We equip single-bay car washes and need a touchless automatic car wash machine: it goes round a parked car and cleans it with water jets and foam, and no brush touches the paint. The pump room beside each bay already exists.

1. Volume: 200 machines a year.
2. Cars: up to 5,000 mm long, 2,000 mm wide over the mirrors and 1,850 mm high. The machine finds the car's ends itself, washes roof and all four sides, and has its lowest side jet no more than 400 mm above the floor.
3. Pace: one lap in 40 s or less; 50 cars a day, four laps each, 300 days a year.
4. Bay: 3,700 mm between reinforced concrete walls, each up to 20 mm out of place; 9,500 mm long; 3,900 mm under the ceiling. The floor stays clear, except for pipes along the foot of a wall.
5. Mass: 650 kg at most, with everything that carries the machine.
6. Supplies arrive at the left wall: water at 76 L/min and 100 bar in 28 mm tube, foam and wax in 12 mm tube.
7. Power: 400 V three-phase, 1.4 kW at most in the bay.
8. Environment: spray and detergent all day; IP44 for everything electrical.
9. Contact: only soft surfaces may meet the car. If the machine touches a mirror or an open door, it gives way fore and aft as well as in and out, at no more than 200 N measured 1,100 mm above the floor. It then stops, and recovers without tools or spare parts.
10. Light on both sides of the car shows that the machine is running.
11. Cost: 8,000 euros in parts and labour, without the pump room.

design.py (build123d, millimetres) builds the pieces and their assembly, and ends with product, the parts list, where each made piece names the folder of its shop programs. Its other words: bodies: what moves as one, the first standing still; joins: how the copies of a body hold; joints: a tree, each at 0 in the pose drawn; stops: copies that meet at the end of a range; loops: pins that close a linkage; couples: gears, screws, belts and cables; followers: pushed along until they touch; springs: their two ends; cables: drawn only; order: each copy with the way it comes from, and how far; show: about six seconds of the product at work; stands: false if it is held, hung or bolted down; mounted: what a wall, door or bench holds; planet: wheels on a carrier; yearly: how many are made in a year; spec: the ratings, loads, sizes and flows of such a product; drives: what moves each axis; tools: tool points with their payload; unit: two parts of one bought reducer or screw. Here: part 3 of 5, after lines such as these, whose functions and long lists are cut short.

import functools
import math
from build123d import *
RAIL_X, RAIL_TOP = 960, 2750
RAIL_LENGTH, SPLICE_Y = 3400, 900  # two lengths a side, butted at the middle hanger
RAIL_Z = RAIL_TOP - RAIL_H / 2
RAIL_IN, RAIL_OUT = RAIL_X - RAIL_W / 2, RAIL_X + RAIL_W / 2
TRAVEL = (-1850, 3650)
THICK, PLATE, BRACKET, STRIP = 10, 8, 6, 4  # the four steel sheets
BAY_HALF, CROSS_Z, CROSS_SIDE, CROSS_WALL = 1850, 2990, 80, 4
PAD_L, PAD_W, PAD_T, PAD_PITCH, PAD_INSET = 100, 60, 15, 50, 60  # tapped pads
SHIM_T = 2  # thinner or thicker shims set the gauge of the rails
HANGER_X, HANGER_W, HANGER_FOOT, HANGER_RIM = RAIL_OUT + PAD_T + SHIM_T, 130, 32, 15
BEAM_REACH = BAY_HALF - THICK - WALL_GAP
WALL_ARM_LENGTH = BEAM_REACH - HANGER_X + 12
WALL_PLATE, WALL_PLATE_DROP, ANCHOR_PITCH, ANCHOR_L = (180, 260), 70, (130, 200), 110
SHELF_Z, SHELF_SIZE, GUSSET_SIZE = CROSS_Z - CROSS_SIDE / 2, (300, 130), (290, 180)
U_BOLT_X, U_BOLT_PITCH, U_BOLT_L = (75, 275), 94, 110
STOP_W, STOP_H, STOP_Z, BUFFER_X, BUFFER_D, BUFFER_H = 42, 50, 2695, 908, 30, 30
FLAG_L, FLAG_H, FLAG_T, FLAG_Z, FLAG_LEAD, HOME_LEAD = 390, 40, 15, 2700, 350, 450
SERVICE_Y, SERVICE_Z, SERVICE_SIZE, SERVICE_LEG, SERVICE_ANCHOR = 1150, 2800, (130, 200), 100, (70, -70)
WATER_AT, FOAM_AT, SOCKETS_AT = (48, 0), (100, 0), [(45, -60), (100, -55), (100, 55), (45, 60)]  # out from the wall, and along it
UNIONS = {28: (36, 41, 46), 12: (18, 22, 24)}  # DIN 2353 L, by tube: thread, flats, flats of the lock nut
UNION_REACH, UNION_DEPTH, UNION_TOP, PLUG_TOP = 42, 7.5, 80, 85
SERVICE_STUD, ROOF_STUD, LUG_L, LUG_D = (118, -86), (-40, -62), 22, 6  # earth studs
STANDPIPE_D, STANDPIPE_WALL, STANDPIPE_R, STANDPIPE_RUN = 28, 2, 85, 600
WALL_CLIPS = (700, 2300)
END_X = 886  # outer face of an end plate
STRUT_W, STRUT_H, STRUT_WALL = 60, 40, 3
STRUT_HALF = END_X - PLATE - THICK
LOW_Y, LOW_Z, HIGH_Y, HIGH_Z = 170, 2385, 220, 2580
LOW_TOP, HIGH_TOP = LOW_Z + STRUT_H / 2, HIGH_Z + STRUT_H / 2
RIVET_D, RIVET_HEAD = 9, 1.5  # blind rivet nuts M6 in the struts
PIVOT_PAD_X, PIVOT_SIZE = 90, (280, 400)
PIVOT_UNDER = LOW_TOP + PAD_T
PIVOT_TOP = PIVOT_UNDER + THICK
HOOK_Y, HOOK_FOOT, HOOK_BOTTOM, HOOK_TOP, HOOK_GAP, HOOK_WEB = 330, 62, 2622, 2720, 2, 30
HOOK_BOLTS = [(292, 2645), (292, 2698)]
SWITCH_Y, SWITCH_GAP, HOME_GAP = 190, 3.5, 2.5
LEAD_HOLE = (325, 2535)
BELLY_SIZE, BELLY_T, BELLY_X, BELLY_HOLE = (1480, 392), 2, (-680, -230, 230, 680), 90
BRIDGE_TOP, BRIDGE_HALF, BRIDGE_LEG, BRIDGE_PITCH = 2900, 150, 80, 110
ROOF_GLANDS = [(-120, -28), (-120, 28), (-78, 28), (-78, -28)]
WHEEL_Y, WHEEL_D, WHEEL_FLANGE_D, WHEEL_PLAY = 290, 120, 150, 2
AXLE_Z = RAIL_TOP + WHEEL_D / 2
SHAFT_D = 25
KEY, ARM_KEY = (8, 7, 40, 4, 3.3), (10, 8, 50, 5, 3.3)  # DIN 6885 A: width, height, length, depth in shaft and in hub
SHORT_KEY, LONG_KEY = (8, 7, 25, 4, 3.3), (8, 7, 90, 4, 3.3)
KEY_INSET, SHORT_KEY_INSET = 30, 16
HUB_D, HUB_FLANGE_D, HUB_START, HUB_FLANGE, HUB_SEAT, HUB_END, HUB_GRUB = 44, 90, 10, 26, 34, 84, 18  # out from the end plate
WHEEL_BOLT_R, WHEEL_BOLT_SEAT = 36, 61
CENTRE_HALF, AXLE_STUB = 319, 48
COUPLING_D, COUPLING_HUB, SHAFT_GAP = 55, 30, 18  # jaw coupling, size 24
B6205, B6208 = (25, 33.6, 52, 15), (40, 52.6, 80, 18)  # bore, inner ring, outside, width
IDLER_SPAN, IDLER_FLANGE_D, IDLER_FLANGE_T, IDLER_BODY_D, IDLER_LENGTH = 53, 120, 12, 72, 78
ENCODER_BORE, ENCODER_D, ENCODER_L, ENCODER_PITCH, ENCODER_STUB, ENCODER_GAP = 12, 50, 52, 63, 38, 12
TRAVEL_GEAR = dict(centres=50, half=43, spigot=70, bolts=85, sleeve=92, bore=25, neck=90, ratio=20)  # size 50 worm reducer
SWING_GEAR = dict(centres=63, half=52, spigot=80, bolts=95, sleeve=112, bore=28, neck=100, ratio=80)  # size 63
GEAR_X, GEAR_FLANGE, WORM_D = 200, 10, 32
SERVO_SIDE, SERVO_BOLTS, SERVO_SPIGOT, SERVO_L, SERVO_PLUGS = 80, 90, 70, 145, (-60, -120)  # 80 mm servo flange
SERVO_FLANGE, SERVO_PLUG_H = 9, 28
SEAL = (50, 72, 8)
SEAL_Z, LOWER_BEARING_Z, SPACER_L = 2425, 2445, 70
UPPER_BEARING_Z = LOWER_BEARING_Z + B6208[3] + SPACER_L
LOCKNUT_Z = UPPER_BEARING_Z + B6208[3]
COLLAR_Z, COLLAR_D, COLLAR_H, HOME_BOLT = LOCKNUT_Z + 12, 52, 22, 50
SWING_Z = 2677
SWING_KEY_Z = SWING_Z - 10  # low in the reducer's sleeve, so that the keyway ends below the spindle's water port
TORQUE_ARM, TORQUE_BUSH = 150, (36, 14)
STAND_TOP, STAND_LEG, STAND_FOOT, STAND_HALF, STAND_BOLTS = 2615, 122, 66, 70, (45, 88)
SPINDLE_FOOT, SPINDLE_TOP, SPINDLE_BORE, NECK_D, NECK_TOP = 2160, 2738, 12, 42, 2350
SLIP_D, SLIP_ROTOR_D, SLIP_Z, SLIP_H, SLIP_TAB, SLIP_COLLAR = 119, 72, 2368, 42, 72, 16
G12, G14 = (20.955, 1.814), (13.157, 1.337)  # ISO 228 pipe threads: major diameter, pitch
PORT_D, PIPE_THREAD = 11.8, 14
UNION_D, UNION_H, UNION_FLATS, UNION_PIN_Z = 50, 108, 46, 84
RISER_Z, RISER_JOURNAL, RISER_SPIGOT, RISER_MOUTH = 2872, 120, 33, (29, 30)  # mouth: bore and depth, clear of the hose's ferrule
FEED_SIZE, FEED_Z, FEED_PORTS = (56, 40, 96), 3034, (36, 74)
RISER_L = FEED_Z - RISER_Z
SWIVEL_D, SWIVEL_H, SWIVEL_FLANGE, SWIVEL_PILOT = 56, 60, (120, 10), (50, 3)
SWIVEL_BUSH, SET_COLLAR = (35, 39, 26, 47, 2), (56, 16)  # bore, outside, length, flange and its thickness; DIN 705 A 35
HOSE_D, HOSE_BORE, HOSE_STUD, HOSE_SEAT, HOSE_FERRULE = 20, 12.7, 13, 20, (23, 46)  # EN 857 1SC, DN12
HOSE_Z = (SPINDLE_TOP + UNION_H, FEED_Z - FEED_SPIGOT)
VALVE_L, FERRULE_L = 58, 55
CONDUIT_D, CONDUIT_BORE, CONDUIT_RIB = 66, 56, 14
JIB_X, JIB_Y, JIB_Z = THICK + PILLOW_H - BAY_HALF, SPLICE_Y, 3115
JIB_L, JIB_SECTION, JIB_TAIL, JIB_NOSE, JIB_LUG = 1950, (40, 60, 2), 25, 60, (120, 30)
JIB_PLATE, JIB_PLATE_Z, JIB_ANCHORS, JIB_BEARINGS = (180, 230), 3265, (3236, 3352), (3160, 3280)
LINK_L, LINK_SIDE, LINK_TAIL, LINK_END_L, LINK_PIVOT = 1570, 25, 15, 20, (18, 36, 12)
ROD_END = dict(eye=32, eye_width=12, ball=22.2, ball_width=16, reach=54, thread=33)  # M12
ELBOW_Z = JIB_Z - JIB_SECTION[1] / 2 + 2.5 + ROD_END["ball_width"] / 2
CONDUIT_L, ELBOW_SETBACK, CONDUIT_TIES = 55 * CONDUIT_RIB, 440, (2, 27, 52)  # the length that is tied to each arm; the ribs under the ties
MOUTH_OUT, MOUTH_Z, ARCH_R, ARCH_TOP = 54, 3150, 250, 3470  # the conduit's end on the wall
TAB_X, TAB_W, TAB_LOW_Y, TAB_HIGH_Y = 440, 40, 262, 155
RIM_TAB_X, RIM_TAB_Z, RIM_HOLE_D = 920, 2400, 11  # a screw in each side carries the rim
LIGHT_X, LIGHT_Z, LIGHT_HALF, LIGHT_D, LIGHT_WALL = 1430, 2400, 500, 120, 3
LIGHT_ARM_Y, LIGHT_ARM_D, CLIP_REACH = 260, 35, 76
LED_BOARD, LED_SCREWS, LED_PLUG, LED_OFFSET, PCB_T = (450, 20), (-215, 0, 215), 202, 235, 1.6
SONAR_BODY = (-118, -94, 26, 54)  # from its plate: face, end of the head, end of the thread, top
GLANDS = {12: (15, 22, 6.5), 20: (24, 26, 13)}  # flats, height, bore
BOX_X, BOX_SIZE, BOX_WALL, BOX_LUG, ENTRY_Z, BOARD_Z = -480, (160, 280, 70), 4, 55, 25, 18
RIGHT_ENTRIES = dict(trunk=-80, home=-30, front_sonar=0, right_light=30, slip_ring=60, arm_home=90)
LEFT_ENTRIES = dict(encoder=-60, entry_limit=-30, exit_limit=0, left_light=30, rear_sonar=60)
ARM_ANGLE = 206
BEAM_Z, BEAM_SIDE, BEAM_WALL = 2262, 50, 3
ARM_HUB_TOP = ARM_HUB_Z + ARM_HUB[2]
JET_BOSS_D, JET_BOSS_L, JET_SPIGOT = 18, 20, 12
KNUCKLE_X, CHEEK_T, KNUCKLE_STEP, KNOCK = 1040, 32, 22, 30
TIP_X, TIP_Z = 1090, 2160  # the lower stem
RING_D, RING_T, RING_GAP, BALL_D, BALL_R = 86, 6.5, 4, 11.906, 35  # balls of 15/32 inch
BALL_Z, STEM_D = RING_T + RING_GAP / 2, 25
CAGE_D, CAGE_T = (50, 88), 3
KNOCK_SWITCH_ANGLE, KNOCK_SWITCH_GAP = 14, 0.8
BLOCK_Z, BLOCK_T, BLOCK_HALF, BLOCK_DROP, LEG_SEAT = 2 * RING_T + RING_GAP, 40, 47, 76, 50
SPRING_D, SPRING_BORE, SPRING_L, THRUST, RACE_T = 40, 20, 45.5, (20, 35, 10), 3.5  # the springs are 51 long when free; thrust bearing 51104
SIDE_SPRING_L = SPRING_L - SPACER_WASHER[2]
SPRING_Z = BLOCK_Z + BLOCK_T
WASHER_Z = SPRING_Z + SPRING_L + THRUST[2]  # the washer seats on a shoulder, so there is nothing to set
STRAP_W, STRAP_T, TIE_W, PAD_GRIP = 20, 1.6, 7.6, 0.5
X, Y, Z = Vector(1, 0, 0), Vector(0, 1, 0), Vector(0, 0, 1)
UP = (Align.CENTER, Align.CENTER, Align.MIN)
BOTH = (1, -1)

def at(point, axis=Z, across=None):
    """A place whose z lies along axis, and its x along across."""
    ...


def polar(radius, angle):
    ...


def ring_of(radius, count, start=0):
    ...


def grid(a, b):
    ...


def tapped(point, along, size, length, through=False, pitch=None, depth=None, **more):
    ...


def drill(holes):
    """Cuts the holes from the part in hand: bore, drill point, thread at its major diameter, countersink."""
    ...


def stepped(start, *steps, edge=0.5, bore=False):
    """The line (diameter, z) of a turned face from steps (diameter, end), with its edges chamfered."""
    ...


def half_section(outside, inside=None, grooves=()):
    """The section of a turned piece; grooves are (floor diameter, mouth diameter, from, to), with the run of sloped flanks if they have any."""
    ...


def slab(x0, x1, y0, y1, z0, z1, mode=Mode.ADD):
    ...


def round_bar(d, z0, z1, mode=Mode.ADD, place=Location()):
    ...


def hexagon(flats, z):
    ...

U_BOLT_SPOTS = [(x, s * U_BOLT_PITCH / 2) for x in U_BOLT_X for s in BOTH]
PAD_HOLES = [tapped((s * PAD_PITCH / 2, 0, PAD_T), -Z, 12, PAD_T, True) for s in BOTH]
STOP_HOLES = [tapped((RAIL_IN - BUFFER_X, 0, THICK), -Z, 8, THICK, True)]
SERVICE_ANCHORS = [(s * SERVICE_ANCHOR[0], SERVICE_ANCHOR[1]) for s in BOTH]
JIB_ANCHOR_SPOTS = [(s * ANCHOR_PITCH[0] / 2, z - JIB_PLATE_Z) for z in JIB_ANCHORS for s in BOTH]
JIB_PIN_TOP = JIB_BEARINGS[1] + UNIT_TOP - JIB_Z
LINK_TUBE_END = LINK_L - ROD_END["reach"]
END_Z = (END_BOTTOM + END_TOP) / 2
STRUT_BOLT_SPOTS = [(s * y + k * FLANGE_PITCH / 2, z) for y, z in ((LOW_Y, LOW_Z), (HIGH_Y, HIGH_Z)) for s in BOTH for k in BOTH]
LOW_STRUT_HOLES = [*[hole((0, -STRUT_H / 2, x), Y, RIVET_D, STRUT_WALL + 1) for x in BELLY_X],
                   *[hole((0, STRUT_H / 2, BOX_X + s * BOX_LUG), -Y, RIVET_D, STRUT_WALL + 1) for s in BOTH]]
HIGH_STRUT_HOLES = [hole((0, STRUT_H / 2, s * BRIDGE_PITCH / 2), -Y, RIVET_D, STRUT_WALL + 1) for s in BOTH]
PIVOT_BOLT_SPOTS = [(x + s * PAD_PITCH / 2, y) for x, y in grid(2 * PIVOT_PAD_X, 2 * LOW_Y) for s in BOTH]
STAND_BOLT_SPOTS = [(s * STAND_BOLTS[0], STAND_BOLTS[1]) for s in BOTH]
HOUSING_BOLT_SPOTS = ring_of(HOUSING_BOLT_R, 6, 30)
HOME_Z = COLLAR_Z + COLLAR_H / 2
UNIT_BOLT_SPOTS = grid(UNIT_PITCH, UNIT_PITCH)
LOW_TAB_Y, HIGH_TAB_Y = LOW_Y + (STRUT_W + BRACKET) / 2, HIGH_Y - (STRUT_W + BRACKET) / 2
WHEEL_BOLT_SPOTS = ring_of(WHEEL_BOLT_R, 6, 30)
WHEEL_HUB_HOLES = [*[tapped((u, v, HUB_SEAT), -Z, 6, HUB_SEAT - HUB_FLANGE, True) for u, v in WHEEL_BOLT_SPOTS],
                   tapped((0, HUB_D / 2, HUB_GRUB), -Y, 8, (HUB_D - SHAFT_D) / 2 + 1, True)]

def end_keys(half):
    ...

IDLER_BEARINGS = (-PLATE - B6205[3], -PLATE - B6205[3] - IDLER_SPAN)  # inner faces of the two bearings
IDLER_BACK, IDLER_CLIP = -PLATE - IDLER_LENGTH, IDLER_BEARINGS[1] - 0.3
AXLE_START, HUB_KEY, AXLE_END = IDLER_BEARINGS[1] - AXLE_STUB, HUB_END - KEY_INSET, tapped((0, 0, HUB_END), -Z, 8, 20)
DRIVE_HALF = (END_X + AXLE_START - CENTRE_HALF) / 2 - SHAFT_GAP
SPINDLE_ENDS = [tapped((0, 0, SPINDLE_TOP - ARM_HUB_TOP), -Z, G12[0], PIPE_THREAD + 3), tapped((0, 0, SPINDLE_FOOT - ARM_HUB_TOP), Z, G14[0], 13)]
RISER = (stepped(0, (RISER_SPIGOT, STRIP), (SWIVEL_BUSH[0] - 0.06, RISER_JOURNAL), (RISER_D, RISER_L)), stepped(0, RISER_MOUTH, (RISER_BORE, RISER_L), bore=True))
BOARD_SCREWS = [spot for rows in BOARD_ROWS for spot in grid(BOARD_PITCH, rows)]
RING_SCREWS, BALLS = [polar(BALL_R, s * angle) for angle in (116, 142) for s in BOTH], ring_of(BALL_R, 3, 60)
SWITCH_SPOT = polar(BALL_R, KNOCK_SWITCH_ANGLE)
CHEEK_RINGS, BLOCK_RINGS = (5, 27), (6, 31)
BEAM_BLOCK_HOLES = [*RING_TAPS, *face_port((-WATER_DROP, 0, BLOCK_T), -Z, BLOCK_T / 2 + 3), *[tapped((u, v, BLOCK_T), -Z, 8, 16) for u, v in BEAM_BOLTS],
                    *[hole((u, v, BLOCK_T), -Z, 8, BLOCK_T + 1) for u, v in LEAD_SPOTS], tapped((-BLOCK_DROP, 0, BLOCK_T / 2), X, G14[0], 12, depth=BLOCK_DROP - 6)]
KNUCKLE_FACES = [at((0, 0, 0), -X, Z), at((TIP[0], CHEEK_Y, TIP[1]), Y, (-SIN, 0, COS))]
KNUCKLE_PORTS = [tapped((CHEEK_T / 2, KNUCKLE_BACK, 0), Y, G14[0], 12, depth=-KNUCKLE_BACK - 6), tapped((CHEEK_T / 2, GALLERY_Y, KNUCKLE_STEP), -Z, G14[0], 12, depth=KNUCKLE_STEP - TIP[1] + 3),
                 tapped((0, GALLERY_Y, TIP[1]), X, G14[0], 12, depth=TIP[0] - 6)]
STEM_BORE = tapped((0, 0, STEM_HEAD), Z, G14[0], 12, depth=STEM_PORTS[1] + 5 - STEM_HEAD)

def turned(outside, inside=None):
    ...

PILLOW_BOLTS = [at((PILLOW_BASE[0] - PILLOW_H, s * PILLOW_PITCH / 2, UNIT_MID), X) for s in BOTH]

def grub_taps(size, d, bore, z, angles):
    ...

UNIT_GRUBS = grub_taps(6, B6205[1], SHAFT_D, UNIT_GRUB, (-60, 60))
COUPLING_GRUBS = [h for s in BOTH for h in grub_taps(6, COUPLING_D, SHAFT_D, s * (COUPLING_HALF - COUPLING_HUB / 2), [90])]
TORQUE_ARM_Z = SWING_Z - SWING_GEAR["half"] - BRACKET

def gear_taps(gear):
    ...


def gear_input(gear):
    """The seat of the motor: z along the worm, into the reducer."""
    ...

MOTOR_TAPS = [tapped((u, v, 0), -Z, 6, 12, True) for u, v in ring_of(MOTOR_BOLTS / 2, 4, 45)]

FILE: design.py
ENCODER_GRUBS = grub_taps(4, 20, ENCODER_BORE, ENCODER_GAP / 2, (0,))


def make_encoder_hub():
    with BuildPart() as hub:
        revolve(half_section(stepped(1, (20, 20), (26, 30)), [(ENCODER_BORE, 1), (ENCODER_BORE, 30)]), Axis.Z)
        drill(ENCODER_GRUBS)
    return hub.part


def make_slip_ring_stator():
    with BuildPart() as stator:
        round_bar(SLIP_D, 0, SLIP_H)
        slab(0, SLIP_TAB, -7, 7, SLIP_H - 2, SLIP_H)
        round_bar(14, SLIP_H - 2, PIVOT_UNDER - SLIP_Z, place=Pos(SLIP_TAB, 0, 0))
        round_bar(6.6, 0, 2 * SLIP_H, Mode.SUBTRACT, Pos(SLIP_TAB, 0, 0))
        round_bar(SLIP_ROTOR_D + 0.2, 0, SLIP_H, Mode.SUBTRACT)
        round_bar(SLIP_ROTOR_D + 10.2, 7.9, SLIP_H - 7.9, Mode.SUBTRACT)
    return stator.part


SLIP_GRUBS = grub_taps(8, SLIP_ROTOR_D, SEAL[0], -SLIP_COLLAR / 2, (150, 270))


def make_slip_ring_rotor():
    with BuildPart() as rotor:
        revolve(half_section(stepped(-SLIP_COLLAR, (SLIP_ROTOR_D, 8), (SLIP_ROTOR_D + 10, SLIP_H - 8), (SLIP_ROTOR_D, SLIP_H)), [(SEAL[0], -SLIP_COLLAR), (SEAL[0], SLIP_H)]), Axis.Z)
        drill(SLIP_GRUBS)
    return rotor.part


def make_union_rotor():
    with BuildPart() as rotor:
        revolve(half_section([(G12[0], -PIPE_THREAD), (G12[0], 0), (25, 0), (25, 30), (32, 30), (32, 50), (20, 50), (20, 80)]), Axis.Z)
        extrude(hexagon(27, 0), 12)
        round_bar(SPINDLE_BORE, -PIPE_THREAD, 80, Mode.SUBTRACT)
    return rotor.part


UNION_TAPS = [tapped((UNION_FLATS / 2, 0, UNION_PIN_Z), -X, 6, 13, depth=13.5, flat=True)]


def make_union_housing():
    inside = [(25.06, 16), (25.06, 29.97), (32.06, 29.97), (32.06, 50.03), (20.06, 50.03), (20.06, 80), (SPINDLE_BORE, 80),
              (SPINDLE_BORE, UNION_H - PIPE_THREAD - 2), (G12[0], UNION_H - PIPE_THREAD - 2), (G12[0], UNION_H)]
    with BuildPart() as housing:
        revolve(half_section(stepped(16, (UNION_D, UNION_H - 18), (36, UNION_H), edge=1), inside), Axis.Z)
        for s in BOTH:
            slab(s * UNION_FLATS / 2, s * UNION_D, -UNION_D, UNION_D, UNION_PIN_Z - 14, UNION_H, Mode.SUBTRACT)
        drill(UNION_TAPS)
    return housing.part


def make_hose_end():
    """A crimped fitting with a stud R1/2 to ISO 7; the mouth of its port lies on z = 0."""
    d, top = HOSE_FERRULE
    outside = [(G12[0], -HOSE_STUD), (G12[0], 5), (17, 5), (17, HOSE_SEAT - 4), (d, HOSE_SEAT - 4), (d, top)]
    inside = [(10, -HOSE_STUD), (10, top), (HOSE_BORE, top), (HOSE_BORE, HOSE_SEAT), (HOSE_D, HOSE_SEAT), (HOSE_D, top)]
    with BuildPart() as end:
        revolve(half_section(outside, inside), Axis.Z)
        extrude(hexagon(22, 5), 8)
        round_bar(inside[0][0], 0, top, Mode.SUBTRACT)
    return end.part


SET_COLLAR_GRUBS = grub_taps(8, SET_COLLAR[0], SWIVEL_BUSH[0], SET_COLLAR[1] / 2, [0])


def make_set_collar():
    with BuildPart() as collar:
        revolve(half_section(stepped(0, SET_COLLAR, edge=1), stepped(0, (SWIVEL_BUSH[0], SET_COLLAR[1]), bore=True)), Axis.Z)
        drill(SET_COLLAR_GRUBS)
    return collar.part


def make_check_valve():
    with BuildPart() as valve:
        revolve(half_section([(G12[0], -PIPE_THREAD + 1), (G12[0], 0), (25, 0), (25, VALVE_L)]), Axis.Z)
        extrude(hexagon(27, 0), 26)
        extrude(hexagon(27, VALVE_L - 20), 16)  # the swivel nut of the hose
        round_bar(SPINDLE_BORE, -PIPE_THREAD, VALVE_L, Mode.SUBTRACT)
    return valve.part


def make_conduit():
    # One ribbed conduit runs from the feed head to the wall; only the two lengths that are tied down are drawn with ribs
    root = CONDUIT_D - 7
    ribs = [(d, z + k) for z in range(0, CONDUIT_L, CONDUIT_RIB) for k, d in ((1.5, root), (4, CONDUIT_D), (10, CONDUIT_D), (12.5, root))]
    return turned([(root, 0), *ribs, (root, CONDUIT_L)], [(CONDUIT_BORE, 0), (CONDUIT_BORE, CONDUIT_L)])


def make_bulkhead_union(tube):
    """Its collar lies on z = 0; the hose's swivel nut and ferrule are drawn as one with it"""
    size, flats, _ = UNIONS[tube]
    with BuildPart() as union:
        round_bar(size, -UNION_REACH, 30)
        round_bar(min(size, 28), 30, UNION_TOP)
        extrude(hexagon(flats, 0), 12)
        extrude(hexagon(flats, 16), 20)
        round_bar(tube, -UNION_REACH, UNION_DEPTH - UNION_REACH, Mode.SUBTRACT)
        round_bar(min(tube - 4, 16), -UNION_REACH, UNION_TOP, Mode.SUBTRACT)
    return union.part


def make_union_nut():
    """With its cutting ring; the union's end lies on z = 0."""
    size, flats, _ = UNIONS[STANDPIPE_D]
    with BuildPart() as nut:
        extrude(hexagon(flats, -10), 22)
        round_bar(size, 0, 12, Mode.SUBTRACT)
        round_bar(STANDPIPE_D, -10, 0, Mode.SUBTRACT)
    return nut.part


def make_socket():
    with BuildPart() as socket:
        revolve(half_section([(15, -42), (18, -38), (18, -9), (20, -9), (20, 0), (23, 0), (23, 22)]), Axis.Z)
        extrude(hexagon(25, 0), 5)
    return socket.part


def make_cable_plug():
    with BuildPart() as plug:
        revolve(half_section([(27, 10), (27, 34), (24, 34), (24, PLUG_TOP - 8), (18, PLUG_TOP)]), Axis.Z)
        round_bar(23, 10, 22, Mode.SUBTRACT)
    return plug.part


def make_gland(size):
    flats, high, bore = GLANDS[size]
    with BuildPart() as gland:
        revolve(half_section([(size, -7), (size, 0), (flats - 2, 0), (flats - 2, high - 5), (bore + 3, high)]), Axis.Z)
        extrude(hexagon(flats, 0), 4)
        extrude(hexagon(flats, 7), high - 13)
        round_bar(bore, -7, high, Mode.SUBTRACT)
    return gland.part


def make_grommet(d, wall):
    """It is pushed into a hole of diameter d, until its head lies on z = 0 and its lip springs out behind the wall."""
    return turned([(d - 1, -wall - 2), (d + 1.2, -wall - 0.5), (d + 1.2, -wall), (d, -wall), (d, 0), (d + 3, 0), (d + 3, 1.5)], [(d - 2.5, -wall - 2), (d - 2.5, 1.5)])


def make_earth_lug():
    with BuildPart() as lug:
        with BuildSketch():
            Circle(6)
            Rectangle(LUG_L - 8, 5, align=(Align.MIN, Align.CENTER))
            Circle(3.2, mode=Mode.SUBTRACT)
        extrude(amount=1)
        round_bar(LUG_D, LUG_L - 10, LUG_L, place=at((0, 0, LUG_D / 2), X))
    return lug.part


def make_switch(d, length):
    """An inductive switch; its face lies on z = 0 and looks along +z."""
    return turned([(d - 3, -length), (d - 3, 6 - length), (d, 6 - length), (d, 0)])


def make_sonar():
    foot, head, thread, top = SONAR_BODY
    return turned(stepped(foot, (38, head), (30, thread), (16, top), edge=1))


BOX_ENTRIES = [(s, y, 20 if name == "trunk" else 12) for s, side in zip(BOTH, (RIGHT_ENTRIES, LEFT_ENTRIES)) for name, y in side.items()]

BOX_TAPS = [*[tapped((s * BOX_SIZE[0] / 2, y, ENTRY_Z), -s * X, size, BOX_WALL, True, pitch=1.5) for s, y, size in BOX_ENTRIES],
            *[tapped((x, y, BOARD_Z), -Z, 3, 8) for x, y in BOARD_SCREWS]]


def make_junction_box():
    wide, long, high = BOX_SIZE
    with BuildPart() as box:
        with BuildSketch():
            RectangleRounded(wide, long, 10)
        extrude(amount=high)
        with BuildSketch():
            with Locations(*[(s * BOX_LUG, 0) for s in BOTH]):
                SlotCenterToCenter(2 * LOW_Y, 20, rotation=90)
            with Locations(*grid(2 * BOX_LUG, 2 * LOW_Y)):
                Circle(3.5, mode=Mode.SUBTRACT)
        extrude(amount=BOX_WALL)
        with BuildSketch(Plane.XY.offset(BOX_WALL)):
            RectangleRounded(wide - 2 * BOX_WALL, long - 2 * BOX_WALL, 6)
        extrude(amount=high, mode=Mode.SUBTRACT)
        with Locations(*[(x, y, 1) for x, y in BOARD_SCREWS]):
            Cylinder(3.5, BOARD_Z - 1, align=UP)
        drill(BOX_TAPS)
    return box.part


def make_box_lid():
    with BuildPart() as lid:
        with BuildSketch():
            RectangleRounded(*BOX_SIZE[:2], 10)
        extrude(amount=BOX_WALL)
        with Locations(*[(x, y, BOX_WALL) for x, y in grid(BOX_SIZE[0] - 16, BOX_SIZE[1] - 16)]):
            Cylinder(4, 2, align=UP)  # its four captive screws, of which only the heads are drawn
    return lid.part


def make_pipe_clip(d=LIGHT_D, reach=CLIP_REACH, stud=16):
    """Its foot lies on z = 0, and its stud points along -z; the tube lies along x."""
    with BuildPart() as clip:
        round_bar(d + 8, -12, 12, place=at((0, 0, reach), X))
        revolve(half_section([*[(10, -stud), (10, 0)] * (stud > 0), (LIGHT_ARM_D, 0), (24, reach - d / 2)]), Axis.Z)
        slab(-9, 9, -6, 6, reach, reach + d / 2 + 12)  # its catch
        round_bar(d, -20, 20, Mode.SUBTRACT, at((0, 0, reach), X))
    return clip.part


def make_nozzle(slant=0):
    tip = Pos(0, 0, 7) * Rot(0, slant, 0)
    with BuildPart() as nozzle:
        round_bar(G14[0], -10, 0)
        extrude(hexagon(14, 0), 7)
        round_bar(10, -2, 7, place=tip)
        round_bar(6, -10, 4, Mode.SUBTRACT)
        round_bar(2, 3, 7, Mode.SUBTRACT)
        round_bar(2, -1, 7, Mode.SUBTRACT, tip)
        with Locations(tip * Pos(0, 0, 7)):
            Box(12, 1.4, 4, mode=Mode.SUBTRACT)
    return nozzle.part


def conduit_on(w, h, wall):
    """What a tie goes round: the conduit, and the box section under it."""
    side, foot = polar(CONDUIT_D / 2, -12), 2 * wall - h - CONDUIT_D / 2
    with BuildSketch() as bundle:
        Circle(CONDUIT_D / 2)
        Polygon(side, (-side[0], side[1]), (-w / 2, foot), (w / 2, foot), align=None)
        with Locations((0, -(CONDUIT_D + h) / 2)):
            RectangleRounded(w, h, 2 * wall)
    return bundle.sketch


def make_cable_tie(bundle):
    """Drawn tight round a section; its head lies on +x."""
    reach = bundle.bounding_box().max.X
    with BuildPart() as tie:
        with BuildSketch():
            add(bundle)
            offset(amount=1.6)
        extrude(amount=TIE_W / 2, both=True)
        slab(reach, reach + 7, -6, 6, -6, 6)
        extrude(bundle, 6, both=True, mode=Mode.SUBTRACT)
    return tie.part


def make_strap(bundle, way=Z):
    """Fabric, drawn tight round the padding with its hooks inward; the end that laps over it is not drawn."""
    with BuildSketch() as band:
        add(bundle)
        offset(amount=STRAP_T)
        add(bundle, mode=Mode.SUBTRACT)
    with BuildPart() as strap:
        extrude(band.sketch, STRAP_W / 2, dir=way, both=True)
    return strap.part


# ======================================================================== where each copy stands, and how it gets there
PLACES, SPOT, BODIES, JOINS = {}, {}, {}, []
FLIP = Rot(180, 0, 0)


def fit(name, body, *places):
    """Names the next copies of a piece, and notes where they stand and what they move with."""
    known = PLACES.setdefault(name, [])
    names = [f"{name}-{len(known) + k + 1}" for k in range(len(places))]
    known += places
    SPOT.update(zip(names, places))
    BODIES.setdefault(body, []).extend(names)
    return names


def join(kind, base, *others):
    JOINS.extend([other, base[0], kind] for names in others for other in names)


def xyz(point, digits=3):
    return [round(c, digits) + 0.0 for c in Vector(point)]


def axis_of(place, local=Z):
    return (place * Pos(local)).position - place.position


def put(names, way=Z, travel=80):
    return [{"put": names, "from": xyz(way, 6), "travel": travel}]


def along(names, travel=60, local=Z):
    """Each copy comes in along one of its own axes; those that come the same way share a step."""
    steps = {}
    for name in names:
        steps.setdefault(tuple(xyz(axis_of(SPOT[name], local), 6)), []).append(name)
    return [{"put": some, "from": list(way), "travel": travel} for way, some in steps.items()]


def aside(group, steps, way, travel=None):
    """Builds a group aside and brings it in, from one way or along a path."""
    return [{"group": group, "steps": steps}, *(put(["@" + group], way, travel) if travel else [{"put": ["@" + group], "path": way}])]


def screws(name, body, place, spots, z=0, way=Z):
    return along(fit(name, body, *[place * at((u, v, z), way) for u, v in spots]))


def anchors(place, spots, z=0, way=Z):
    """Each is brought to its hole from above or from below."""
    names = fit("Anchor", "track", *[place * at((u, v, z), way) for u, v in spots])
    return [{"put": [name], "path": [xyz(axis_of(SPOT[name]) * (ANCHOR_L + 20)), [0, 0, math.copysign(200, SPOT[name].position.Z - place.position.Z)]]} for name in names]


def through_bolts(bolt, nut, place, spots, top, under):
    """Bolts of the carriage, from z = top, with lock nuts at z = under."""
    return screws(bolt, "carriage", place, spots, top) + along(fit(nut, "carriage", *[place * at((u, v, under), -Z) for u, v in spots]), 20)


def keys(body, place, d, heights, key=KEY):
    return along(fit(f"Key {key[0]}x{key[2]}", body, *[place * at((d / 2 - key[3], 0, z), X, Z) for z in heights]), 12)


def grubs(size, length, body, place, holes, d):
    """Set screws, run down on a shaft of diameter d."""
    seats = [at(Vector(0, 0, h["at"].Z) - h["along"] * (d / 2 + length), -h["along"]) for h in holes]
    return along(fit(f"Set screw M{size}x{length}", body, *[place * seat for seat in seats]), length + 4)


def plugs(body, place, holes):
    return along(fit("Plug", body, *[place * at(h["at"], -h["along"]) for h in holes]), 20)


def o_rings(bore, body, place, heights):
    return [{"put": fit(f"O-ring {bore}", body, *[place * Pos(0, 0, z) for z in heights]), "in_place": "opened"}]


def switch(place, outer, inner):
    """An M18 switch, held by two nuts on a wall that lies from outer to inner behind its face."""
    nuts = fit("Switch nut", "carriage", place * Pos(0, 0, -outer), place * Pos(0, 0, -inner) * FLIP)
    return along(fit("Proximity switch", "carriage", place), 60, -Z) + along(nuts, outer + 2)


def earth_stud(body, place, length):
    steps = along(fit("Lock washer", body, place), 10) + along(fit("Earth lug", body, place * Pos(0, 0, 0.7)), 10)
    return steps + screws(f"Button screw M6x{length}", body, place, [(0, 0)], 1.7)


def grommets(d, body, holder, *places):
    names = fit(f"Grommet {d}", body, *places)
    join("snap", holder, names)
    return along(names, 20)


def tied(name, body, places, *round_them):
    ties = fit(name, body, *places)
    for copy in round_them:
        join("tie", copy, ties)
    return [{"put": ties, "in_place": "tied"}]


def shelf_place(s, y):
    """On a wall plate, level with the top of its shelf: x out from the wall."""
    return at((s * (BAY_HALF - THICK), y, SHELF_Z), Z, -s * X)


def wall_bracket(s, y):
    place = shelf_place(s, y)
    plate, shelf = fit("Wall plate", "track", place * at((0, 0, -WALL_PLATE_DROP), -X, Y)), fit("Shelf", "track", place * Pos(0, 0, -PLATE))
    gusset = fit("Gusset", "track", place * at((0, BRACKET / 2, -PLATE), -Y, X))
    join("weld", plate, shelf, gusset)
    join("weld", shelf, gusset)
    steps = aside(plate[0].lower(), put(plate) + put(shelf, -s * X, 20) + put(gusset, -s * X - Z, 20), -s * X, 100)
    return steps + anchors(SPOT[plate[0]], grid(*ANCHOR_PITCH), 0, -Z)


def u_bolts(s, y):
    bolts = fit("U-bolt", "track", *[shelf_place(s, y) * Pos(x, 0, CROSS_SIDE) for x in U_BOLT_X])
    return put(bolts, Z, 120) + screws("Lock nut M12", "track", shelf_place(s, y), U_BOLT_SPOTS, -PLATE, -Z)


def hangers(name, beam, y, sides):
    plates = fit(name, "track", *[at((s * HANGER_X, y, RAIL_Z), s * X, s * Y) for s in sides])
    join("weld", beam, plates)
    return along(plates, 900)


END_SPOTS = [SPLICE_Y + k * (RAIL_LENGTH - PAD_INSET) for k in (-1, 1)]


def track():
    steps = []
    for n, y in enumerate(END_SPOTS, 1):
        beam = fit("Cross beam", "track", at((0, y, CROSS_Z), X, Y))
        steps += wall_bracket(1, y) + wall_bracket(-1, y) + aside(f"cross beam {n}", put(beam) + hangers("End hanger", beam, y, BOTH), Z, 100)
        steps += u_bolts(1, y) + u_bolts(-1, y)
    for n, s in enumerate(BOTH, 1):
        arm = fit("Wall arm", "track", at((s * (BEAM_REACH - WALL_ARM_LENGTH), SPLICE_Y, CROSS_Z), s * X, Y))
        steps += wall_bracket(s, SPLICE_Y) + aside(f"wall arm {n}", put(arm) + hangers("Splice hanger", arm, SPLICE_Y, [s]), Z, 100) + u_bolts(s, SPLICE_Y)
    for n, (s, k) in enumerate([(s, k) for s in BOTH for k in (-1, 1)], 1):
        middle, end = SPLICE_Y + k * RAIL_LENGTH / 2, TRAVEL[k > 0]
        rail = fit("Rail", "track", at((s * RAIL_X, middle, RAIL_Z), Y, X))
        pads = fit("Bolt pad", "track", *[at((s * RAIL_OUT, middle + j * (RAIL_LENGTH / 2 - PAD_INSET), RAIL_Z), s * X, s * Y) for j in BOTH])
        stop = fit("Stop plate", "track", at((s * RAIL_IN, end + k * (HOOK_Y + BRACKET + BUFFER_H + THICK), STOP_Z), -k * Y, -s * X))
        lead = FLAG_LEAD if s < 0 else HOME_LEAD  # limits on the left rail, home on the right
        flag = fit("Switch flag", "track", *[at((s * (RAIL_IN - FLAG_T / 2), end + k * (SWITCH_Y - lead + FLAG_L / 2), FLAG_Z), Y, Z)] * (s < 0 or k < 0))
        join("weld", rail, pads, stop, flag)
        buffer = fit("Buffer", "track", SPOT[stop[0]] * Pos(STOP_HOLES[0]["at"]))
        steps += aside(f"rail {n}", put(rail) + along(pads, 20) + put(stop + flag, -s * X, 20) + along(buffer, 25), -s * X, 100)
        steps += put(fit("Shim", "track", *[SPOT[pad] * Pos(0, 0, PAD_T) for pad in pads]))
        for name, z in (("Washer M12", 0), ("Bolt with thread lock M12x25", 2.5)):
            steps += along(fit(name, "track", *[SPOT[pad] * Pos(h["at"] + Z * (SHIM_T + THICK + z)) for pad in pads for h in PAD_HOLES]))
    return steps


SERVICE = Pos(-BAY_HALF, SERVICE_Y, SERVICE_Z)
WALL_MOUTH = Vector(MOUTH_OUT - BAY_HALF, SERVICE_Y, MOUTH_Z)


def services():
    clips, pipe = fit("Wall clip", "track", *[at((-BAY_HALF, SERVICE_Y, z), X, Z) for z in WALL_CLIPS]), fit("Standpipe", "track", Pos(WATER_AT[0] - BAY_HALF, SERVICE_Y, 0))
    join("clamp", pipe, clips)
    plate = put(fit("Service plate", "track", SERVICE))
    for name, spot in (("Water", WATER_AT), ("Foam", FOAM_AT)):
        place = SERVICE * Pos(spot) * Rot(0, 0, 30)
        plate += put(fit(f"{name} union", "track", place)) + put(fit(f"{name} union lock nut", "track", place * Pos(0, 0, -BRACKET) * FLIP), -Z)
    nut = fit("Union nut", "track", SERVICE * Pos(*WATER_AT, -UNION_REACH))
    join("crimp", pipe, nut)
    for kind, spots in (("Power", SOCKETS_AT[:2]), ("Signal", SOCKETS_AT[2:])):
        plate += screws(f"{kind} socket", "track", SERVICE, spots) + screws(f"{kind} plug", "track", SERVICE, spots)
    plate += earth_stud("track", SERVICE * Pos(SERVICE_STUD) * Rot(0, 0, 180), 10)
    steps = along(clips) + put(pipe, X, 200) + put(nut) + aside("service plate", plate, Z, 60) + anchors(SERVICE * at((0, 0, 0), X, Y), SERVICE_ANCHORS, BRACKET)
    return steps + along(fit("Conduit clip", "track", at((-BAY_HALF, SERVICE_Y, MOUTH_Z + 50), X, Z)))


def wheel_place(s, y):
    """On the outer face of an end plate: z out along the axle, x up."""
    return at((s * END_X, y, AXLE_Z), s * X, Z)


def welded_strut(name, tab_name, y, z, tab_y):
    side = math.copysign(1, y)
    tube = fit(name, "carriage", at((0, y, z), X, Y))
    flanges = fit("Strut flange", "carriage", *[at((s * STRUT_HALF, y, z), s * X, s * Y) for s in BOTH])
    tabs = fit(tab_name, "carriage", *[Pos(s * TAB_X, side * tab_y, z) * Rot(0, 0, side * 90) for s in BOTH])
    join("weld", tube, flanges, tabs)
    steps = put(tube)
    if z == LOW_Z:
        pads = fit("Bolt pad", "carriage", *[Pos(s * PIVOT_PAD_X, y, LOW_TOP) for s in BOTH])
        join("weld", tube, pads)
        steps += put(pads)
    elif y > 0:
        pedestal = fit("Pedestal", "carriage", TRAVEL_PLACE * Pos(0, 0, -TRAVEL_GEAR["half"] - PLATE))
        join("weld", tube, pedestal)
        steps += put(pedestal, X, 800)
    nuts = fit("Rivet nut", "carriage", *[SPOT[tube[0]] * at(h["at"], -h["along"]) for h in (LOW_STRUT_HOLES if z == LOW_Z else HIGH_STRUT_HOLES)])
    join("crimp", tube, nuts)
    return steps + along(flanges, 20) + put(tabs, Y * (tab_y - abs(y)) * side / abs(tab_y - abs(y)), 20) + along(nuts, 20)


TRAVEL_PLACE, SWING_PLACE = at((GEAR_X, WHEEL_Y, AXLE_Z), X, Y), Pos(0, 0, SWING_Z)
MOTOR_PLACE, SERVO_PLACE = TRAVEL_PLACE * gear_input(TRAVEL_GEAR), SWING_PLACE * gear_input(SWING_GEAR)
ARM = Rot(0, 0, ARM_ANGLE)
SPINDLE_TURN = ARM * Rot(0, 0, 180)  # the keys lie on the side away from the beam


def travel_drive():
    reducer = [*fit("Travel reducer", "carriage", TRAVEL_PLACE), *fit("Travel worm", "travel rotor", MOTOR_PLACE), *fit("Travel worm wheel", "drive axle", TRAVEL_PLACE * Rot(0, 0, 90))]
    motor = fit("Travel motor", "carriage", MOTOR_PLACE) + fit("Travel motor rotor", "travel rotor", MOTOR_PLACE)
    bolts = along(fit("Bolt with thread lock M6x20", "carriage", *[MOTOR_PLACE * Pos(h["at"] + Z * GEAR_FLANGE) for h in MOTOR_TAPS]), 22)
    steps = aside("travel gear motor", put(reducer) + put(motor, -Y) + bolts, X, 60)
    steps += along(fit("Bolt with thread lock M8x20", "carriage", *[TRAVEL_PLACE * at(h["at"] - Z * PLATE, -Z) for h in gear_taps(TRAVEL_GEAR)]))
    centre = at((0, WHEEL_Y, AXLE_Z), X, Z)
    keyed = keys("drive axle", centre, SHAFT_D, [GEAR_X]) + keys("drive axle", centre, SHAFT_D, end_keys(CENTRE_HALF), SHORT_KEY)
    steps += aside("centre shaft", put(fit("Centre shaft", "drive axle", centre)) + keyed, -X, 220)
    for n, s in enumerate(BOTH, 1):
        place, (outer, inner) = drive_shaft_place(s), coupling_places(s)
        shaft = put(fit("Drive shaft", "drive axle", place)) + keys("drive axle", place, SHAFT_D, end_keys(DRIVE_HALF), SHORT_KEY)
        steps += put(fit("Coupling", "drive axle", inner), s * X) + aside(f"drive shaft {n}", shaft, s * X, 60) + grubs(6, 10, "drive axle", inner, COUPLING_GRUBS, SHAFT_D)
        steps += put(fit("Coupling", "drive axle", outer), s * X)
    return steps


def drive_shaft_place(s):
    return at((s * (CENTRE_HALF + SHAFT_GAP + DRIVE_HALF), WHEEL_Y, AXLE_Z), s * X, Z)


def coupling_places(s):
    """The outer and the inner one; their set screws look to the rear."""
    return [at(drive_shaft_place(s).position + X * s * k * (DRIVE_HALF + SHAFT_GAP / 2), -X, Z) for k in BOTH]


def wheel(place, body):
    steps = keys(body, place, SHAFT_D, [HUB_KEY]) + along(fit("Wheel hub", body, place), 90)
    steps += grubs(8, 10, body, place, WHEEL_HUB_HOLES[-1:], SHAFT_D)
    steps += along(fit("Axle washer", body, place * Pos(0, 0, HUB_END))) + screws("Bolt with thread lock M8x20", body, place, [(0, 0)], HUB_END + 1.5)
    rim, tyre = fit("Wheel", body, place), fit("Tyre", body, place)
    join("overmould", rim, tyre)
    steps += aside(rim[0].lower(), put(rim) + [{"put": tyre, "in_place": "poured"}], axis_of(place), 70)
    return steps + screws("Cap screw M6x35", body, place, WHEEL_BOLT_SPOTS, WHEEL_BOLT_SEAT)


IDLERS = {1: "right idler", -1: "left idler"}
ENCODER_PLACE = wheel_place(-1, -WHEEL_Y) * Pos(0, 0, IDLER_BACK) * FLIP


def wheel_bearings(s, driven):
    place, body = wheel_place(s, WHEEL_Y if driven else -WHEEL_Y), "drive axle" if driven else IDLERS[s]
    housing, axle = fit("Idler housing", "carriage", place), fit("Driven axle" if driven else "Idler axle", body, place)
    seats = [place * Pos(0, 0, z) for z in IDLER_BEARINGS]
    inner, outer = fit("Bearing 6205 inner ring", body, *seats), fit("Bearing 6205 outer ring", "carriage", *seats)
    join("press", axle, inner)
    fitted = put(axle) + put([inner[0], outer[0]], s * X, 110) + put([inner[1], outer[1]], -s * X)
    clip = fit("Circlip 52", "carriage", place * Pos(0, 0, IDLER_CLIP - 2))
    join("snap", housing, clip)
    steps = put(housing) + aside(axle[0].lower(), fitted, -s * X, 175) + put(clip, -s * X, 55)
    if driven:
        steps += keys(body, place, SHAFT_D, [AXLE_START + SHORT_KEY_INSET], SHORT_KEY)
    elif s < 0:
        steps += along(fit("Encoder", "carriage", ENCODER_PLACE) + fit("Encoder hub", body, ENCODER_PLACE)) + grubs(4, 5, body, ENCODER_PLACE, ENCODER_GRUBS, ENCODER_BORE)
        steps += screws("Pan screw M4x8", "carriage", ENCODER_PLACE, [(0, k * ENCODER_PITCH / 2) for k in BOTH], 1)
    return aside(housing[0].lower(), steps, -s * X, 100) + through_bolts("Bolt M10x35", "Lock nut M10", place, UNIT_BOLT_SPOTS, 0, -PLATE - IDLER_FLANGE_T)


def end_plate(s):
    plate = fit("End plate", "carriage", at((s * (END_X - PLATE), 0, END_Z), s * X, s * Y))
    tabs = fit("Rim tab", "carriage", *[at((s * END_X, 0, RIM_TAB_Z), k * Y, s * X) for k in BOTH])
    join("weld", plate, tabs)
    steps = put(plate) + put(tabs, s * X, 20) + grommets(16, "carriage", plate, at((s * END_X, -s * LEAD_HOLE[0], LEAD_HOLE[1]), s * X))
    steps += wheel_bearings(s, True) + wheel_bearings(s, False)
    for y in (-SWITCH_Y, SWITCH_Y)[:1 + (s < 0)]:
        face = RAIL_IN - FLAG_T - SWITCH_GAP
        steps += switch(at((s * face, y, FLAG_Z), s * X), face - END_X, face - END_X + PLATE)
    return aside(f"end plate {1 + (s < 0)}", steps, s * X, 140) + grubs(6, 10, "drive axle", coupling_places(s)[0], COUPLING_GRUBS, SHAFT_D)


def strut_bolts(s, spots):
    return along(fit("Bolt with thread lock M10x20", "carriage", *[at((s * END_X, y, z), s * X) for y, z in spots]))


HOME_SWITCH = at((0, SWING_GEAR["bore"] / 2 + HOME_BOLT + 5.3 + HOME_GAP, HOME_Z), -Y)


def pivot():
    plate, housing = fit("Pivot plate", "carriage", Pos(0, 0, PIVOT_UNDER)), fit("Spindle housing", "carriage", Pos(0, 0, PIVOT_TOP))
    seal, spindle = fit("Shaft seal", "carriage", Pos(0, 0, SEAL_Z)), fit("Spindle", "arm", SPINDLE_TURN * Pos(0, 0, ARM_HUB_TOP))
    seats = [Pos(0, 0, z) for z in (LOWER_BEARING_Z, UPPER_BEARING_Z)]
    inner, outer = fit("Bearing 6208 inner ring", "arm", *seats), fit("Bearing 6208 outer ring", "carriage", *seats)
    between = Pos(0, 0, LOWER_BEARING_Z + B6208[3])
    clip = fit("Circlip 80", "carriage", Pos(0, 0, LOCKNUT_Z + 0.2))
    join("press", housing, seal, outer)
    join("press", spindle, inner)
    join("snap", housing, clip)
    steps = put(plate) + put(housing) + screws("Cap screw M8x25", "carriage", Location(), HOUSING_BOLT_SPOTS, PIVOT_UNDER, -Z) + put(seal, Z, 150) + put(spindle, -Z, 340)
    steps += put([inner[0], outer[0]], Z, 300) + put(fit("Inner spacer", "arm", between) + fit("Outer spacer", "carriage", between), Z, 300) + put([inner[1], outer[1]], Z, 220)
    steps += put(clip, Z, 200) + put(fit("Bearing locknut", "arm", Pos(0, 0, LOCKNUT_Z)), Z, 200)
    collar = ARM * Pos(0, 0, COLLAR_Z)
    steps += put(fit("Home collar", "arm", collar), Z, 200) + along(fit("Bolt with thread lock M8x50", "arm", collar * at((SWING_GEAR["bore"] / 2 - 0.01 + HOME_BOLT, 0, COLLAR_H / 2), X)))
    steps += keys("arm", SPINDLE_TURN, SWING_GEAR["bore"], [SWING_KEY_Z], LONG_KEY)
    steps += put(fit("Reducer stand", "carriage", Pos(0, 0, PIVOT_TOP) * Rot(0, 0, 90)), Y)
    steps += screws("Bolt with thread lock M10x20", "carriage", Location(), STAND_BOLT_SPOTS, PIVOT_TOP + BRACKET)
    wall = STAND_LEG - HOME_SWITCH.position.Y
    steps += switch(HOME_SWITCH, wall - BRACKET / 2, wall + BRACKET / 2)

    reducer = [*fit("Swing reducer", "carriage", SWING_PLACE), *fit("Swing worm", "swing rotor", SERVO_PLACE), *fit("Swing worm wheel", "arm", SWING_PLACE * SPINDLE_TURN)]
    drive = put(reducer) + put(fit("Torque arm", "carriage", Pos(0, 0, TORQUE_ARM_Z)), -Z)
    drive += along(fit("Bolt with thread lock M8x20", "carriage", *[SWING_PLACE * at(h["at"] - Z * BRACKET, -Z) for h in gear_taps(SWING_GEAR)]))
    drive += put(fit("Servo motor", "carriage", SERVO_PLACE) + fit("Servo rotor", "swing rotor", SERVO_PLACE), -X)
    drive += screws("Cap screw M6x20", "carriage", SERVO_PLACE, ring_of(SERVO_BOLTS / 2, 4, 45), -SERVO_FLANGE, -Z)
    steps += aside("swing gear motor", drive, Z, 320) + through_bolts("Bolt M10x35", "Lock nut M10", Pos(0, 0, STAND_TOP), [(0, TORQUE_ARM)], TORQUE_BUSH[1], -BRACKET)

    ring, top = Pos(0, 0, SLIP_Z), Pos(0, 0, SPINDLE_TOP)
    steps += put(fit("Slip ring", "carriage", ring) + fit("Slip ring rotor", "arm", ring * ARM), -Z, 260) + grubs(8, 10, "arm", ring * ARM, SLIP_GRUBS, SEAL[0])
    steps += screws("Cap screw M6x20", "carriage", Location(), [(SLIP_TAB, 0)], SLIP_Z + SLIP_H - 2, -Z)
    steps += put(fit("Rotary union", "feed head", top) + fit("Rotary union rotor", "arm", top))
    steps += plugs("arm", SPOT[spindle[0]], SPINDLE_ENDS[1:])
    steps = aside("pivot", steps, [[0, 0, 15], [-1100, 0, 0]]) + screws("Washer M12", "carriage", Location(), PIVOT_BOLT_SPOTS, PIVOT_TOP)
    return steps + screws("Bolt with thread lock M12x25", "carriage", Location(), PIVOT_BOLT_SPOTS, PIVOT_TOP + 2.5)


BOX = Pos(BOX_X, 0, LOW_TOP + RIVET_HEAD)


def junction_box():
    box, lid = fit("Junction box", "carriage", BOX), fit("Junction box lid", "carriage", BOX * Pos(0, 0, BOX_SIZE[2]))
    steps = put(box) + put(fit("Junction board", "carriage", BOX * Pos(0, 0, BOARD_Z))) + screws("Pan screw M3x8", "carriage", BOX, BOARD_SCREWS, BOARD_Z + PCB_T)
    for size in GLANDS:
        steps += along(fit(f"Gland M{size}", "carriage", *[BOX * at((s * BOX_SIZE[0] / 2, y, ENTRY_Z), s * X) for s, y, d in BOX_ENTRIES if d == size]), 20)
    return aside("junction box", steps + put(lid), [[0, 0, 30], [-600, 0, 0]]) + screws("Button screw M6x20", "carriage", BOX, grid(2 * BOX_LUG, 2 * LOW_Y), BOX_WALL)


def swivel():
    """The riser is free to rise in its bushes; its collar is set last, with the hose at its shortest, and carries the feed head's weight."""
    roof, foot = Pos(0, 0, BRIDGE_TOP), Pos(0, 0, RISER_Z)
    housing = fit("Swivel housing", "carriage", roof)
    bushes = fit("Swivel bush", "carriage", roof * Pos(0, 0, SWIVEL_H), roof * Pos(0, 0, -SWIVEL_PILOT[1]) * FLIP)
    riser, fork = fit("Riser", "feed head", foot), fit("Torque fork", "feed head", foot)
    join("press", housing, bushes)
    join("weld", riser, fork)
    steps = aside("swivel housing", put(housing) + along(bushes, 30), Z, 40) + through_bolts("Bolt M10x30", "Lock nut M10", roof, UNIT_BOLT_SPOTS, SWIVEL_FLANGE[1], -STRIP)
    steps += aside("riser", put(riser) + put(fork, -Z, 20), -Z, RISER_L)
    collar = SPOT[bushes[0]] * Pos(0, 0, SWIVEL_BUSH[4])
    return steps + put(fit("Set collar", "feed head", collar)) + grubs(8, 10, "feed head", collar, SET_COLLAR_GRUBS, max(d for d, _ in RISER[0]))


def carriage():
    steps = aside("rear upper strut", welded_strut("Upper strut", "Upper tab", HIGH_Y, HIGH_Z, HIGH_TAB_Y), Z, 100) + travel_drive() + end_plate(1)
    steps += aside("front upper strut", welded_strut("Upper strut", "Upper tab", -HIGH_Y, HIGH_Z, HIGH_TAB_Y), -Y, 200)
    for name, s in (("rear", 1), ("front", -1)):
        steps += aside(f"{name} lower strut", welded_strut("Lower strut", "Lower tab", s * LOW_Y, LOW_Z, LOW_TAB_Y), -Z, 120)
    steps += strut_bolts(1, STRUT_BOLT_SPOTS) + pivot()
    roof = Pos(0, 0, HIGH_TOP + RIVET_HEAD) * Rot(0, 0, 90)
    bridge = put(fit("Roof bridge", "carriage", roof)) + put(fit("Gland M20", "carriage", *[Pos(x, y, BRIDGE_TOP) for x, y in ROOF_GLANDS]))
    bridge += earth_stud("carriage", Pos(*ROOF_STUD, BRIDGE_TOP) * Rot(0, 0, 180), 16) + screws("Lock nut M6", "carriage", Location(), [ROOF_STUD], BRIDGE_TOP - STRIP, -Z)
    steps += aside("roof bridge", bridge + swivel(), [[0, 0, 150], [0, -30, 0], [0, 0, 300]]) + screws("Button screw M6x20", "carriage", roof, grid(2 * HIGH_Y, BRIDGE_PITCH), STRIP)
    steps += junction_box() + end_plate(-1) + strut_bolts(-1, STRUT_BOLT_SPOTS)
    for s in BOTH:
        steps += wheel(wheel_place(s, WHEEL_Y), "drive axle") + wheel(wheel_place(s, -WHEEL_Y), IDLERS[s])
    belly = Pos(0, 0, LOW_Z - STRUT_H / 2 - RIVET_HEAD - BELLY_T)
    spots = [(x, s * LOW_Y) for x in BELLY_X for s in BOTH]
    steps += put(fit("Belly plate", "carriage", belly), -Z, 220) + screws("Washer M6", "carriage", belly, spots, 0, -Z) + screws("Button screw M6x20", "carriage", belly, spots, -1.6, -Z)
    steps = aside("carriage", steps, Z, 800)
    for s, k in grid(2, 2):
        steps += along(fit("Hook" if s * k < 0 else "Mirrored hook", "carriage", at((s * END_X, k * HOOK_Y, HOOK_BOTTOM), k * Y, s * X)), 120)
        steps += along(fit("Bolt M10x30", "carriage", *[at((s * (END_X - PLATE), k * y, z), -s * X) for y, z in HOOK_BOLTS]), 32)
        steps += along(fit("Lock nut M10", "carriage", *[at((s * (END_X + BRACKET), k * y, z), s * X) for y, z in HOOK_BOLTS]), 18)
    return steps


# The boom's angles follow from where the carriage stands.
LINK_SLOPE = math.asin((ELBOW_Z - FEED_Z - LINK_PIVOT[2]) / LINK_L)
LINK_REACH, JIB_SPAN = Vector(LINK_PIVOT[0] - LINK_L * math.cos(LINK_SLOPE), LINK_PIVOT[1]), math.hypot(JIB_X, JIB_Y)
JIB_ANGLE = math.degrees(math.atan2(-JIB_Y, -JIB_X) - math.acos((JIB_L ** 2 + JIB_SPAN ** 2 - LINK_REACH.length ** 2) / (2 * JIB_L * JIB_SPAN)))
JIB = Pos(JIB_X, JIB_Y, JIB_Z) * Rot(0, 0, JIB_ANGLE)
ELBOW = JIB * Pos(JIB_L, 0, ELBOW_Z - JIB_Z)
HEAD = Rot(0, 0, math.degrees(math.atan2(ELBOW.position.Y, ELBOW.position.X) - math.atan2(LINK_REACH.Y, LINK_REACH.X)))
FEED = HEAD * Pos(0, 0, FEED_Z)
LINK = FEED * at(LINK_PIVOT, (-math.cos(LINK_SLOPE), 0, math.sin(LINK_SLOPE)), -Y)
LINK_CONDUIT = LINK * Pos(0, (LINK_SIDE + CONDUIT_D) / 2, LINK_L - ELBOW_SETBACK - CONDUIT_L)
JIB_CONDUIT = JIB * at((JIB_L - ELBOW_SETBACK, 0, (JIB_SECTION[1] + CONDUIT_D) / 2), -X, -Y)


def bearing_unit(name, base, body, place):
    return fit(name, base, place) + fit(f"{name} outer ring", base, place) + fit(f"{name} inner ring", body, place)


def feed_head():
    """It swivels with the link; the union's housing is turned onto the hose before its pin goes in. All its threads are set with locking sealant."""
    low, high = Pos(0, 0, HOSE_Z[0]), Pos(0, 0, HOSE_Z[1]) * FLIP
    line = fit("Riser hose", "feed head", low * Pos(0, 0, HOSE_SEAT)) + fit("Riser hose end", "feed head", low, high)
    steps = aside("feed block", put(fit("Feed block", "feed head", FEED)) + put(line, -Z, 20), Z, 200)
    steps += along(fit("Torque pin", "feed head", *[SPOT["Rotary union-1"] * at(h["at"], -h["along"]) for h in UNION_TAPS]), 30)
    return steps + along(fit("Check valve", "feed head", *[FEED * at((-FEED_SIZE[0] / 2, 0, z), -X, Y) for z in FEED_PORTS]))


def conduit(body, place, tube):
    length = fit("Conduit", body, place)
    return put(length) + tied(f"{body.capitalize()} tie", body, [place * Pos(0, 0, (rib + 0.5) * CONDUIT_RIB) for rib in CONDUIT_TIES], length, tube)

def boom():
    plate = fit("Jib plate", "track", at((-BAY_HALF, JIB_Y, JIB_PLATE_Z), X, Y))
    steps = along(plate) + anchors(SPOT[plate[0]], JIB_ANCHOR_SPOTS, THICK)
    jib, pin, lug = fit("Jib", "jib", JIB * at((0, 0, 0), X, Y)), fit("Jib pin", "jib", JIB), fit("Jib lug", "jib", JIB * Pos(JIB_L, 0, -JIB_SECTION[1] / 2 - BRACKET))
    join("weld", jib, pin, lug)
    parts, seats = put(jib) + put(pin) + put(lug, -Z), [Pos(JIB_X, JIB_Y, z) for z in JIB_BEARINGS]
    for seat in seats:
        parts += put(bearing_unit("Pillow block", "track", "jib", seat), Z, 180) + grubs(6, 6, "jib", seat, UNIT_GRUBS, SHAFT_D)
    parts += screws("Axle washer", "jib", JIB, [(0, 0)], JIB_PIN_TOP) + screws("Bolt with thread lock M8x20", "jib", JIB, [(0, 0)], JIB_PIN_TOP + 1.5)
    steps += aside("jib", parts + conduit("jib", JIB_CONDUIT, jib), X, 100)
    for name, z in (("Washer M10", 0), ("Bolt with thread lock M10x25", 2)):
        steps += along(fit(name, "track", *[seat * bolt * Pos(0, 0, z) for seat in seats for bolt in PILLOW_BOLTS]))

    link, end = fit("Link", "link", LINK), fit("Link end", "link", LINK * Pos(0, 0, LINK_TUBE_END))
    bushes = fit("Link bush", "link", *[LINK * at((s * LINK_SIDE / 2, 0, 0), s * X) for s in BOTH])
    join("weld", link, end)
    join("press", link, bushes)
    rod_end = fit("Rod end", "link", LINK * Pos(0, 0, LINK_L)) + fit("Rod end ball", "jib", ELBOW)
    eye = put(rod_end, axis_of(LINK)) + along(fit("Thin nut M12", "link", LINK * Pos(0, 0, LINK_TUBE_END + LINK_END_L)), 40, -Z)
    parts = put(link) + along(end + bushes, 20) + aside("rod end", eye, axis_of(LINK), 40) + conduit("link", LINK_CONDUIT, link)
    side, half = FEED * at((LINK_PIVOT[0], FEED_SIZE[1] / 2, LINK_PIVOT[2]), Y), ROD_END["ball_width"] / 2
    steps += screws("Washer M12", "jib", ELBOW, [(0, 0)], -half - 2.5) + screws("Washer M10", "feed head", side, [(0, 0)]) + aside("link", parts, Z, 150)
    steps += along(fit("Shoulder screw", "feed head", side)) + screws("Washer M12", "jib", ELBOW, [(0, 0)], half) + screws("Bolt M12x45", "jib", ELBOW, [(0, 0)], half + 2.5)
    return steps + screws("Lock nut M12", "jib", ELBOW, [(0, 0)], -half - 2.5 - BRACKET, -Z)


KNUCKLE, LEG = ARM * Pos(KNUCKLE_X, 0, BEAM_Z), ARM * Pos(TIP_X, 0, TIP_Z)
FOLDS = [KNUCKLE * face for face in KNUCKLE_FACES]
SMALL_SWITCHES = [face * Pos(*SWITCH_SPOT, RING_T + RING_GAP - KNOCK_SWITCH_GAP) for face in FOLDS]
CAGES = ("side cage", "end cage")


def sunk_screws(body, ring):
    return screws("Sunk screw M6x16", body, ring, RING_SCREWS, RING_T - 0.18)


def knuckle():
    body = fit("Knuckle body", "knuckle", KNUCKLE)
    steps = put(body) + plugs("knuckle", KNUCKLE, KNUCKLE_PORTS)
    for n, (face, name, far) in enumerate(zip(FOLDS, ("Beam block", "Leg block"), ("arm", "leg"))):
        out = axis_of(face)
        steps += along(fit("Ramp ring", "knuckle", face)) + sunk_screws("knuckle", face) + put(fit("Knock switch", "knuckle", SMALL_SWITCHES[n]), -out)
        steps += along(fit("Ball retainer", CAGES[n], face * Pos(0, 0, BALL_Z - CAGE_T / 2)), 20) + put(fit("Ball", CAGES[n], *[face * Pos(u, v, BALL_Z) for u, v in BALLS]), out, 20)
        steps += o_rings(24, "knuckle", face * Pos(0, 0, -CHEEK_T), CHEEK_RINGS)
        steps += aside(f"stem {n + 1}", put(fit("Stem", "knuckle", face)) + plugs("knuckle", face, [STEM_BORE]), -out, 180)
        seat = face * Pos(0, 0, BLOCK_Z)
        block = put(fit(name, far, seat)) + along(fit("Ramp ring", far, seat * FLIP)) + sunk_screws(far, seat * FLIP) + plugs(far, seat, BEAM_BLOCK_HOLES[-1:] * (n == 0))
        steps += aside(name.lower(), block + o_rings(24, far, seat, BLOCK_RINGS), out, 135)
        steps += along(fit(("Side spring", "End spring")[n], "knuckle", face * Pos(0, 0, SPRING_Z)), 80)
        steps += screws("Spacer washer", "knuckle", face, [(0, 0)] * (n == 0), SPRING_Z + SIDE_SPRING_L)
        steps += along(fit("Thrust bearing", "knuckle", face * Pos(0, 0, SPRING_Z + SPRING_L)) + fit("Thrust bearing washer", "knuckle", face * Pos(0, 0, WASHER_Z - RACE_T)), 80)
        steps += screws("Washer M14", "knuckle", face, [(0, 0)], WASHER_Z) + screws("Lock nut M14", "knuckle", face, [(0, 0)], WASHER_Z + 2.5)
    return steps


def nozzles(name, body, bosses):
    return along(fit(name, body, *[SPOT[boss] * Pos(0, 0, JET_BOSS_L) for boss in bosses]), 20)
